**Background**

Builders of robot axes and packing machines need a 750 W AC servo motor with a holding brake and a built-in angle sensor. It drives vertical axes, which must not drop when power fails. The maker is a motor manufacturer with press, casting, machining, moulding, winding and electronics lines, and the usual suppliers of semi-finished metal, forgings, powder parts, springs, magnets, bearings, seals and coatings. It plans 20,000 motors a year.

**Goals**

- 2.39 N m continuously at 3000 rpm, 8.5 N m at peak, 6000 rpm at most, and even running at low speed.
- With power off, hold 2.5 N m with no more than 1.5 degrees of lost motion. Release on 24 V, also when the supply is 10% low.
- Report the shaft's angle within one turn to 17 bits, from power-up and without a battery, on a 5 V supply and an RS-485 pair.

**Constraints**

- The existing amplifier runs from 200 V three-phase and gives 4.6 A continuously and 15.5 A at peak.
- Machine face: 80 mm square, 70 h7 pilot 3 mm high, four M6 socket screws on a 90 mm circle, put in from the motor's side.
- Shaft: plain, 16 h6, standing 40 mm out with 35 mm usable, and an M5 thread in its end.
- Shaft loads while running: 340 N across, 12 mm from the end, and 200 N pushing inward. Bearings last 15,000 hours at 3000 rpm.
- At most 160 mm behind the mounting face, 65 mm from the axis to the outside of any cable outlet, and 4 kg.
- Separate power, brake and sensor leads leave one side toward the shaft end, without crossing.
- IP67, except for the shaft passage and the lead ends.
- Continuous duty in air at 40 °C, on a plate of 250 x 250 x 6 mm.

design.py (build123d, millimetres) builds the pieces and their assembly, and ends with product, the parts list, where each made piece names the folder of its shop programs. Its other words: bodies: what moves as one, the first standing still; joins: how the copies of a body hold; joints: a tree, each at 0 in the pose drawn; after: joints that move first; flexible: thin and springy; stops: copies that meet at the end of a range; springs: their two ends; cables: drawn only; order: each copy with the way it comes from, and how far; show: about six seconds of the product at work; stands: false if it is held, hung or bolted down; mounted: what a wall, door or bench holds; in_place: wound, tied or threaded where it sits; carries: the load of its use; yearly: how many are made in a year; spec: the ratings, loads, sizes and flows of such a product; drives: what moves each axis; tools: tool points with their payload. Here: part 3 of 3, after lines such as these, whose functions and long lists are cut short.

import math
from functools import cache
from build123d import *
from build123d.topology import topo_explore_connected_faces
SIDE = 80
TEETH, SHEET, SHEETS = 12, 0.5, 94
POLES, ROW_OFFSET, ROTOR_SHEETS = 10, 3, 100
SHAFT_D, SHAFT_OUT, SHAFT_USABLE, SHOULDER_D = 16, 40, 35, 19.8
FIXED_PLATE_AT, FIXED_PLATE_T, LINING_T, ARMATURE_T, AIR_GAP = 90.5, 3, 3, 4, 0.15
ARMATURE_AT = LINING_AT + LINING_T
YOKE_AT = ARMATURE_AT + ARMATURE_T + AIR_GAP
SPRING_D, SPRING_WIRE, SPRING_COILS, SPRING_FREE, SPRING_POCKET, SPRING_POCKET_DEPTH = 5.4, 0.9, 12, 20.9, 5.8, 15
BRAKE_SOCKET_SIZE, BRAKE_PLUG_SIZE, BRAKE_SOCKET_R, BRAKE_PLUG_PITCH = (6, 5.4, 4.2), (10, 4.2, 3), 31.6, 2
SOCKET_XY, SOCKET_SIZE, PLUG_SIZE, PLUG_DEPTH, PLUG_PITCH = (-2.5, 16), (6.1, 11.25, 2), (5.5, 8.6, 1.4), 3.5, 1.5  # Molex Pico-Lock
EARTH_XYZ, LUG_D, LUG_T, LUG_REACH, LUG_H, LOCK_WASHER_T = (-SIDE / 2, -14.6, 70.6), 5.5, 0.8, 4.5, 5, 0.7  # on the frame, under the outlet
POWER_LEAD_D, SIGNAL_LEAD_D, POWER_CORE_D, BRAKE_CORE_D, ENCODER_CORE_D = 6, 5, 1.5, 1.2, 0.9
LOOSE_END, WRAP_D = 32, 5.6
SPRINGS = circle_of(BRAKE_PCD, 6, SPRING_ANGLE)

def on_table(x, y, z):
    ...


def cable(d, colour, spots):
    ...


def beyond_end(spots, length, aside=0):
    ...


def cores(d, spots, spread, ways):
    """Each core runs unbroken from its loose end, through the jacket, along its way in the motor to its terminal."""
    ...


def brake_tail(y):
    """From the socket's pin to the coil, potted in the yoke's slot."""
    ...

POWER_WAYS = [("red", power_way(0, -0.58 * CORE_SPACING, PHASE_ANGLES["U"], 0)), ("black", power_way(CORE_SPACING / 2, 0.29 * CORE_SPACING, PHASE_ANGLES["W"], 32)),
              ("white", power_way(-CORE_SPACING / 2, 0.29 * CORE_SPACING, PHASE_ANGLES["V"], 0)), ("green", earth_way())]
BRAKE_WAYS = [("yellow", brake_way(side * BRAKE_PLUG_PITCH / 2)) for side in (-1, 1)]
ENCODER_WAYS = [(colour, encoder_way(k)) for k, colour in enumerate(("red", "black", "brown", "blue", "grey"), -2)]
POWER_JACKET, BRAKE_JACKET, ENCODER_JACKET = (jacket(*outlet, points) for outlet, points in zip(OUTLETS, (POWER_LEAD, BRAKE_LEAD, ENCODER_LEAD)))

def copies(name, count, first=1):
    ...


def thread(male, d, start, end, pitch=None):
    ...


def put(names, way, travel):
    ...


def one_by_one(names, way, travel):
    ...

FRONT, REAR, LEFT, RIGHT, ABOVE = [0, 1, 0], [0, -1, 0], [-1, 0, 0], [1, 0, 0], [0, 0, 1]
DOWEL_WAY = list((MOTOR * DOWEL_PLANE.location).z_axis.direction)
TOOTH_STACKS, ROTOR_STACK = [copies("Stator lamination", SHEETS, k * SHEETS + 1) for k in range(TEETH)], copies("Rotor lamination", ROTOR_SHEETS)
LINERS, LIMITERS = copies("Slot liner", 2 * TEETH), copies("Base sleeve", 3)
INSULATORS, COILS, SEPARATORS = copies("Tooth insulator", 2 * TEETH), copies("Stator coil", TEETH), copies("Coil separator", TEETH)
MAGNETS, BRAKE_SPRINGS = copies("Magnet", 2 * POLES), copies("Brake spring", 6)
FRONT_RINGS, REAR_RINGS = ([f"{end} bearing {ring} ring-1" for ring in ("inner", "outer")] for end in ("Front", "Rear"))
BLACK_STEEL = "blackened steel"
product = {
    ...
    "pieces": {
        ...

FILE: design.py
        # Every metric screw but the earth screw goes in with threadlocker, which is not listed as a join
        "Body screw": {"bought": "long socket cap screw M4 x 120, class 10.9", "material": "bolt steel 23MnB4", "finish": BLACK_STEEL, "grams": 12.9,
                       "threads": [thread(True, 4, (0, 0, -100), (0, 0, -120))]},
        "Cap screw": {"bought": "ISO4762 M4x14", "finish": BLACK_STEEL},
        "Brake screw": {"bought": "ISO4762 M3x20"},
        "Retainer screw": {"bought": "ISO10642 M3x8", "finish": BLACK_STEEL},
        "Plate screw": {"bought": "ISO7380 M3x16"},
        "Disc screw": {"bought": "ISO4762 M3x8"},
        "Base screw": {"bought": "ISO7045 M3x8"},
        "Earth screw": {"bought": "pan head screw M3 x 6 with captive spring washer", "material": "cold-heading steel C10C", "finish": "zinc steel", "grams": 0.8,
                        "threads": [thread(True, 3, (0, 0, 0), (0, 0, LOCK_WASHER_T - 6))]},
        "Outlet screw": {"bought": "ISO7045 M2x5", "finish": BLACK_STEEL},
        "Tapping screw": {"bought": "TAPPING 2.2x8", "finish": BLACK_STEEL},
    },
    "bodies": {
        "stator": ["Frame-1"],
        # The friction disc turns with the shaft, and also slides on its splines by up to the air gap
        "rotor": ["Shaft-1", *ROTOR_STACK, *MAGNETS, "Magnet wrap-1", *copies("Balance putty", 2), FRONT_RINGS[0], REAR_RINGS[0], "Key-1", "Brake hub-1",
                  "Circlip-1", "Friction disc-1", "Disc hub-1", "Hub pin-1", "Code disc-1", "Disc screw-1"],
        "armature": ["Armature-1"],
    },
    "joins": [
        *[[a, b, "glue"] for stack in (*TOOTH_STACKS, ROTOR_STACK) for a, b in zip(stack, stack[1:])],  # stacking adhesive
        # The frame goes over the closed ring hot, with retaining compound, and shrinks on all its sheets; the two ends of each tooth are listed
        *[[stack[end], "Frame-1", "glue"] for stack in TOOTH_STACKS for end in (0, -1)],
        ["Stator dowel-1", "Frame-1", "press"], ["Power grommet-1", "Frame-1", "press"],
        *[[sheet, "Shaft-1", "press"] for sheet in ROTOR_STACK],
        # Impregnating resin bonds teeth, liners, insulators, coils and separators wherever they touch; one face of each is listed
        *[[name, TOOTH_STACKS[k % TEETH][0], "glue"] for k, name in enumerate(LINERS)],
        *[[name, TOOTH_STACKS[k % TEETH][0 if k < TEETH else -1], "glue"] for k, name in enumerate(INSULATORS)],
        *[[COILS[k % TEETH], name, "glue"] for k, name in enumerate(INSULATORS)],
        *[[name, liner, "glue"] for name, liner in zip(SEPARATORS, LINERS[TEETH:])],
        *[[coil, "Ring board-1", "solder"] for coil in COILS],
        # A magnet is bonded to all fifty sheets under it; the first is listed
        *[[name, ROTOR_STACK[0 if k < POLES else ROTOR_SHEETS // 2], "glue"] for k, name in enumerate(MAGNETS)],
        *[["Magnet wrap-1", name, "glue"] for name in MAGNETS],
        ["Balance putty-1", ROTOR_STACK[0], "glue"], ["Balance putty-2", ROTOR_STACK[-1], "glue"],
        [FRONT_RINGS[0], "Shaft-1", "press"], [REAR_RINGS[0], "Shaft-1", "press"], ["Brake hub-1", "Shaft-1", "press"],
        ["Brake coil-1", "Brake bobbin-1", "linked"], ["Brake bobbin-1", "Brake yoke-1", "glue"], ["Brake potting-1", "Brake bobbin-1", "glue"],
        ["Dust seal-1", "Brake yoke-1", "press"], ["Code disc-1", "Disc hub-1", "glue"], ["Encoder lamp-1", "Encoder base-1", "glue"],
        ["Encoder lamp-1", "Encoder board-1", "solder"], ["Encoder socket-1", "Encoder board-1", "solder"], ["Label-1", "Frame-1", "glue"],
        ["Brake socket-1", "Brake yoke-1", "glue"], ["Hub pin-1", "Disc hub-1", "press"], *[[name, "Encoder base-1", "press"] for name in LIMITERS],
        # The plugs are held by their contacts and friction ribs
        ["Encoder plug-1", "Encoder socket-1", "press"], ["Brake plug-1", "Brake socket-1", "press"],
    ],
    "joints": [
        {"name": "shaft", "type": "hinge", "on": "stator", "moves": "rotor", "at": on_table(0, 0, 0), "axis": FRONT, "after": {"brake": AIR_GAP}},
        {"name": "brake", "type": "slide", "on": "stator", "moves": "armature", "at": on_table(0, 0, ARMATURE_AT), "axis": REAR, "range": [0, AIR_GAP]},
    ],
    "stops": [{"joint": "brake", "at": 0, "between": ["Armature-1", "Friction disc-1"]},
              {"joint": "brake", "at": AIR_GAP, "between": ["Armature-1", "Brake yoke-1"]}],
    "springs": [{"copy": name, "from": ["armature", on_table(*xy, YOKE_AT - AIR_GAP)], "to": ["stator", on_table(*xy, YOKE_AT + SPRING_POCKET_DEPTH)]}
                for name, xy in zip(BRAKE_SPRINGS, SPRINGS)],
    # 0.59 N m/A with warm magnets: 2.7 N m on 4.6 A and 8.6 on 15.5 A; rated torque to 3000 rpm, 6000 rpm at most.
    "drives": [{"joint": "shaft", "by": ["Stator coil-1", "Magnet-1"], "rated": 2.39, "peak": 8.5, "speed": 36000, "brake": True}],
    "tools": [{"on": "Shaft-1", "at": on_table(0, 0, SHAFT_USABLE / 3 - SHAFT_OUT), "payload_kg": 35}],
    # Rails, all from the amplifier in its own cabinet, which holds the fuses and the overload trip;
    # its stop circuit cuts the phases and drops the brake relay:
    #   200 V three-phase, 4.6 A, 15.5 A peak: power lead (red U, white V, black W, 0.75 mm2) to the ring board; green earth to the lug on the frame
    #   24 V, 0.37 A: brake lead (two yellow cores) by its plug to the socket in the yoke, and the brake coil
    #   5 V, 0.1 A: encoder lead (red, black; brown and blue RS-485; grey shield) by its plug to the encoder board: detector and lamp on 5 V,
    #     controller and transceiver on its 3.3 V
    "cables": [
        cable(POWER_LEAD_D, "black", POWER_JACKET), *cores(POWER_CORE_D, POWER_JACKET, 2.5, POWER_WAYS),
        cable(SIGNAL_LEAD_D, "black", BRAKE_JACKET), *cores(BRAKE_CORE_D, BRAKE_JACKET, 3, BRAKE_WAYS),
        *[cable(ENCODER_CORE_D, "yellow", brake_tail(side * BRAKE_PLUG_PITCH / 2)) for side in (-1, 1)],
        cable(SIGNAL_LEAD_D, "black", ENCODER_JACKET), *cores(ENCODER_CORE_D, ENCODER_JACKET, 1.2, ENCODER_WAYS),
        cable(WRAP_D, "#b4b8bc", [ENCODER_JACKET[-1], beyond_end(ENCODER_JACKET, LOOSE_END - 3)]),  # the film round the encoder's loose cores
    ],
    # Nut, bush, outlet and grommet are threaded on their lead before its cores are joined; the leads are left out here
    "order": [
        *[{"group": f"tooth {k + 1}", "steps": [
            {"put": stack[:1]}, *one_by_one(stack[1:], REAR, 3), put(LINERS[k::TEETH], REAR, 55), put(INSULATORS[k], FRONT, 6), put(INSULATORS[TEETH + k], REAR, 6),
            {"put": [COILS[k]], "in_place": "wound"}]} for k, stack in enumerate(TOOTH_STACKS)],
        # The wound teeth slide together on their tongues round a mandrel, which stays in until the frame has shrunk on
        {"group": "stator", "steps": [
            {"put": ["@tooth 1"]}, *[put(f"@tooth {k + 1}", REAR, 70) for k in range(1, TEETH)], put(SEPARATORS, REAR, 62), put("Ring board-1", REAR, 6)]},
        {"group": "wound frame", "steps": [
            {"put": ["Frame-1"]}, put("Stator dowel-1", DOWEL_WAY, 6), put("@stator", FRONT, 75),
            put("Power grommet-1", LEFT, 8), put("Earth lug-1", LEFT, 5), put("Earth screw-1", LEFT, 8),
            put("Power outlet O-ring-1", LEFT, 8), put("Power outlet-1", LEFT, 8), put(copies("Outlet screw", 2), LEFT, 20),
            put("Power bush-1", FRONT, 3), put("Gland nut-1", FRONT, 12)]},
        {"group": "rotor core", "steps": [{"put": ROTOR_STACK[:1]}, *one_by_one(ROTOR_STACK[1:], REAR, 3)]},
        {"group": "rotor", "steps": [
            {"put": ["Shaft-1"]}, put("@rotor core", REAR, 112),
            put(MAGNETS[:POLES], FRONT, 90), put(MAGNETS[POLES:], REAR, 85), {"put": ["Magnet wrap-1"], "in_place": "wound"},
            put("Balance putty-1", FRONT, 65), put("Balance putty-2", REAR, 62), put(REAR_RINGS, REAR, 56), put("Key-1", RIGHT, 25), put("Brake hub-1", REAR, 44)]},
        {"group": "housing", "steps": [{"put": ["Brake housing-1"]}, put("Housing O-ring-1", FRONT, 8), put("Wave washer-1", FRONT, 15)]},
        # The coil's ends leave the bobbin on its gate's side, so that they and the gate's vestige lie in the yoke's slot
        {"group": "brake winding", "steps": [{"put": ["Brake bobbin-1"]}, {"put": ["Brake coil-1"], "in_place": "wound"}]},
        # The brake is closed on a splined mandrel, which centres its disc
        {"group": "brake", "steps": [
            {"put": ["Brake yoke-1"]}, put("@brake winding", FRONT, 18), put("Brake socket-1", FRONT, 9), {"put": ["Brake potting-1"], "in_place": "poured"},
            put("Dust seal-1", REAR, 10), put(BRAKE_SPRINGS, FRONT, 18), put("Armature-1", FRONT, 5), put(copies("Brake spacer", 3), FRONT, 8),
            put("Friction disc-1", FRONT, 6), put("Fixed plate-1", FRONT, 5), put(copies("Plate screw", 3), FRONT, 18)]},
        {"group": "lamp holder", "steps": [{"put": ["Encoder base-1"]}, put(LIMITERS, REAR, 14), put("Encoder lamp-1", REAR, 12)]},
        # The disc's track is centred on the hub's bore under a microscope, to 0.005, before its glue is cured
        {"group": "disc", "steps": [{"put": ["Disc hub-1"]}, put("Hub pin-1", RIGHT, 8), put("Code disc-1", REAR, 4)]},
        {"group": "board", "steps": [{"put": ["Encoder board-1"]}, put("Encoder socket-1", REAR, 4)]},
        {"group": "cap", "steps": [
            {"put": ["Encoder cap-1"]}, put("Cap O-ring-1", FRONT, 6), put("Signal outlet O-ring-2", LEFT, 5), put("Signal outlet-2", LEFT, 5),
            put(copies("Tapping screw", 2, first=4), LEFT, 22), put("Signal bush-2", FRONT, 3), put("Gland nut-3", FRONT, 12)]},
        {"group": "brake outlet", "steps": [{"put": ["Signal outlet-1"]}, put("Signal bush-1", FRONT, 3), put("Gland nut-2", FRONT, 12)]},
        # The front bearing is clamped in the bare flange; a tube backs its inner ring while the rotor is pressed in. O-rings go in greased
        {"put": ["Flange-1"]}, put("Flange O-ring-1", REAR, 7), put(FRONT_RINGS, REAR, 18), put("Bearing retainer-1", REAR, 6), put(copies("Retainer screw", 3), REAR, 12),
        put("@rotor", REAR, 56), put("Circlip-1", FRONT, 41),
        put("@wound frame", REAR, 124), put("@housing", REAR, 56), put(copies("Body screw", 4), REAR, 130),
        # The shaft is turned slowly while the brake goes on, until the splines meet
        put("@brake", REAR, 42), put(copies("Brake screw", 3), REAR, 35), put("Shield plate-1", REAR, 10),
        put("@lamp holder", REAR, 12), put(copies("Base screw", 3), REAR, 22), put("@disc", REAR, 15), put("Disc screw-1", REAR, 13),
        put("@board", REAR, 6), put(copies("Tapping screw", 3), REAR, 12), {"put": ["Encoder plug-1"], "path": [[PLUG_DEPTH + 1, 0, 0], [0, -8, 0]]},
        put("@cap", REAR, 24), put(copies("Cap screw", 4), REAR, 26),
        put("Brake plug-1", LEFT, 10), put("Signal outlet O-ring-1", LEFT, 5), put("@brake outlet", LEFT, 5), put(copies("Outlet screw", 2, first=3), LEFT, 20),
        put("Label-1", ABOVE, 5),
    ],
    "show": [{"move": {"brake": AIR_GAP}, "seconds": 0.4}, {"move": {"shaft": 1080}, "seconds": 2.4}, {"move": {"shaft": 990}, "seconds": 0.8},
             {"move": {"shaft": 0}, "seconds": 2}, {"move": {"brake": 0}, "seconds": 0.4}],
    "carries": [{"on": ["Shaft-1"], "newtons": 340}],
    "stands": False, "mounted": ["Flange-1"],
    # IP67 is the body's: as on such motors without an oil seal, it leaves out the leads' ends and the shaft passage, which the front bearing's seals close
    "spec": {"grams": 3500, "size": [None, None, SIDE], "volts": 200, "watts": 750, "ip": 67, "mates": [["Flange-1", "PCD 90"], ["Shaft-1", "M5"]],
             "loads": [{"on": "Shaft-1", "newtons": 200, "way": REAR, "at": on_table(0, 0, -SHAFT_OUT)}]},
}
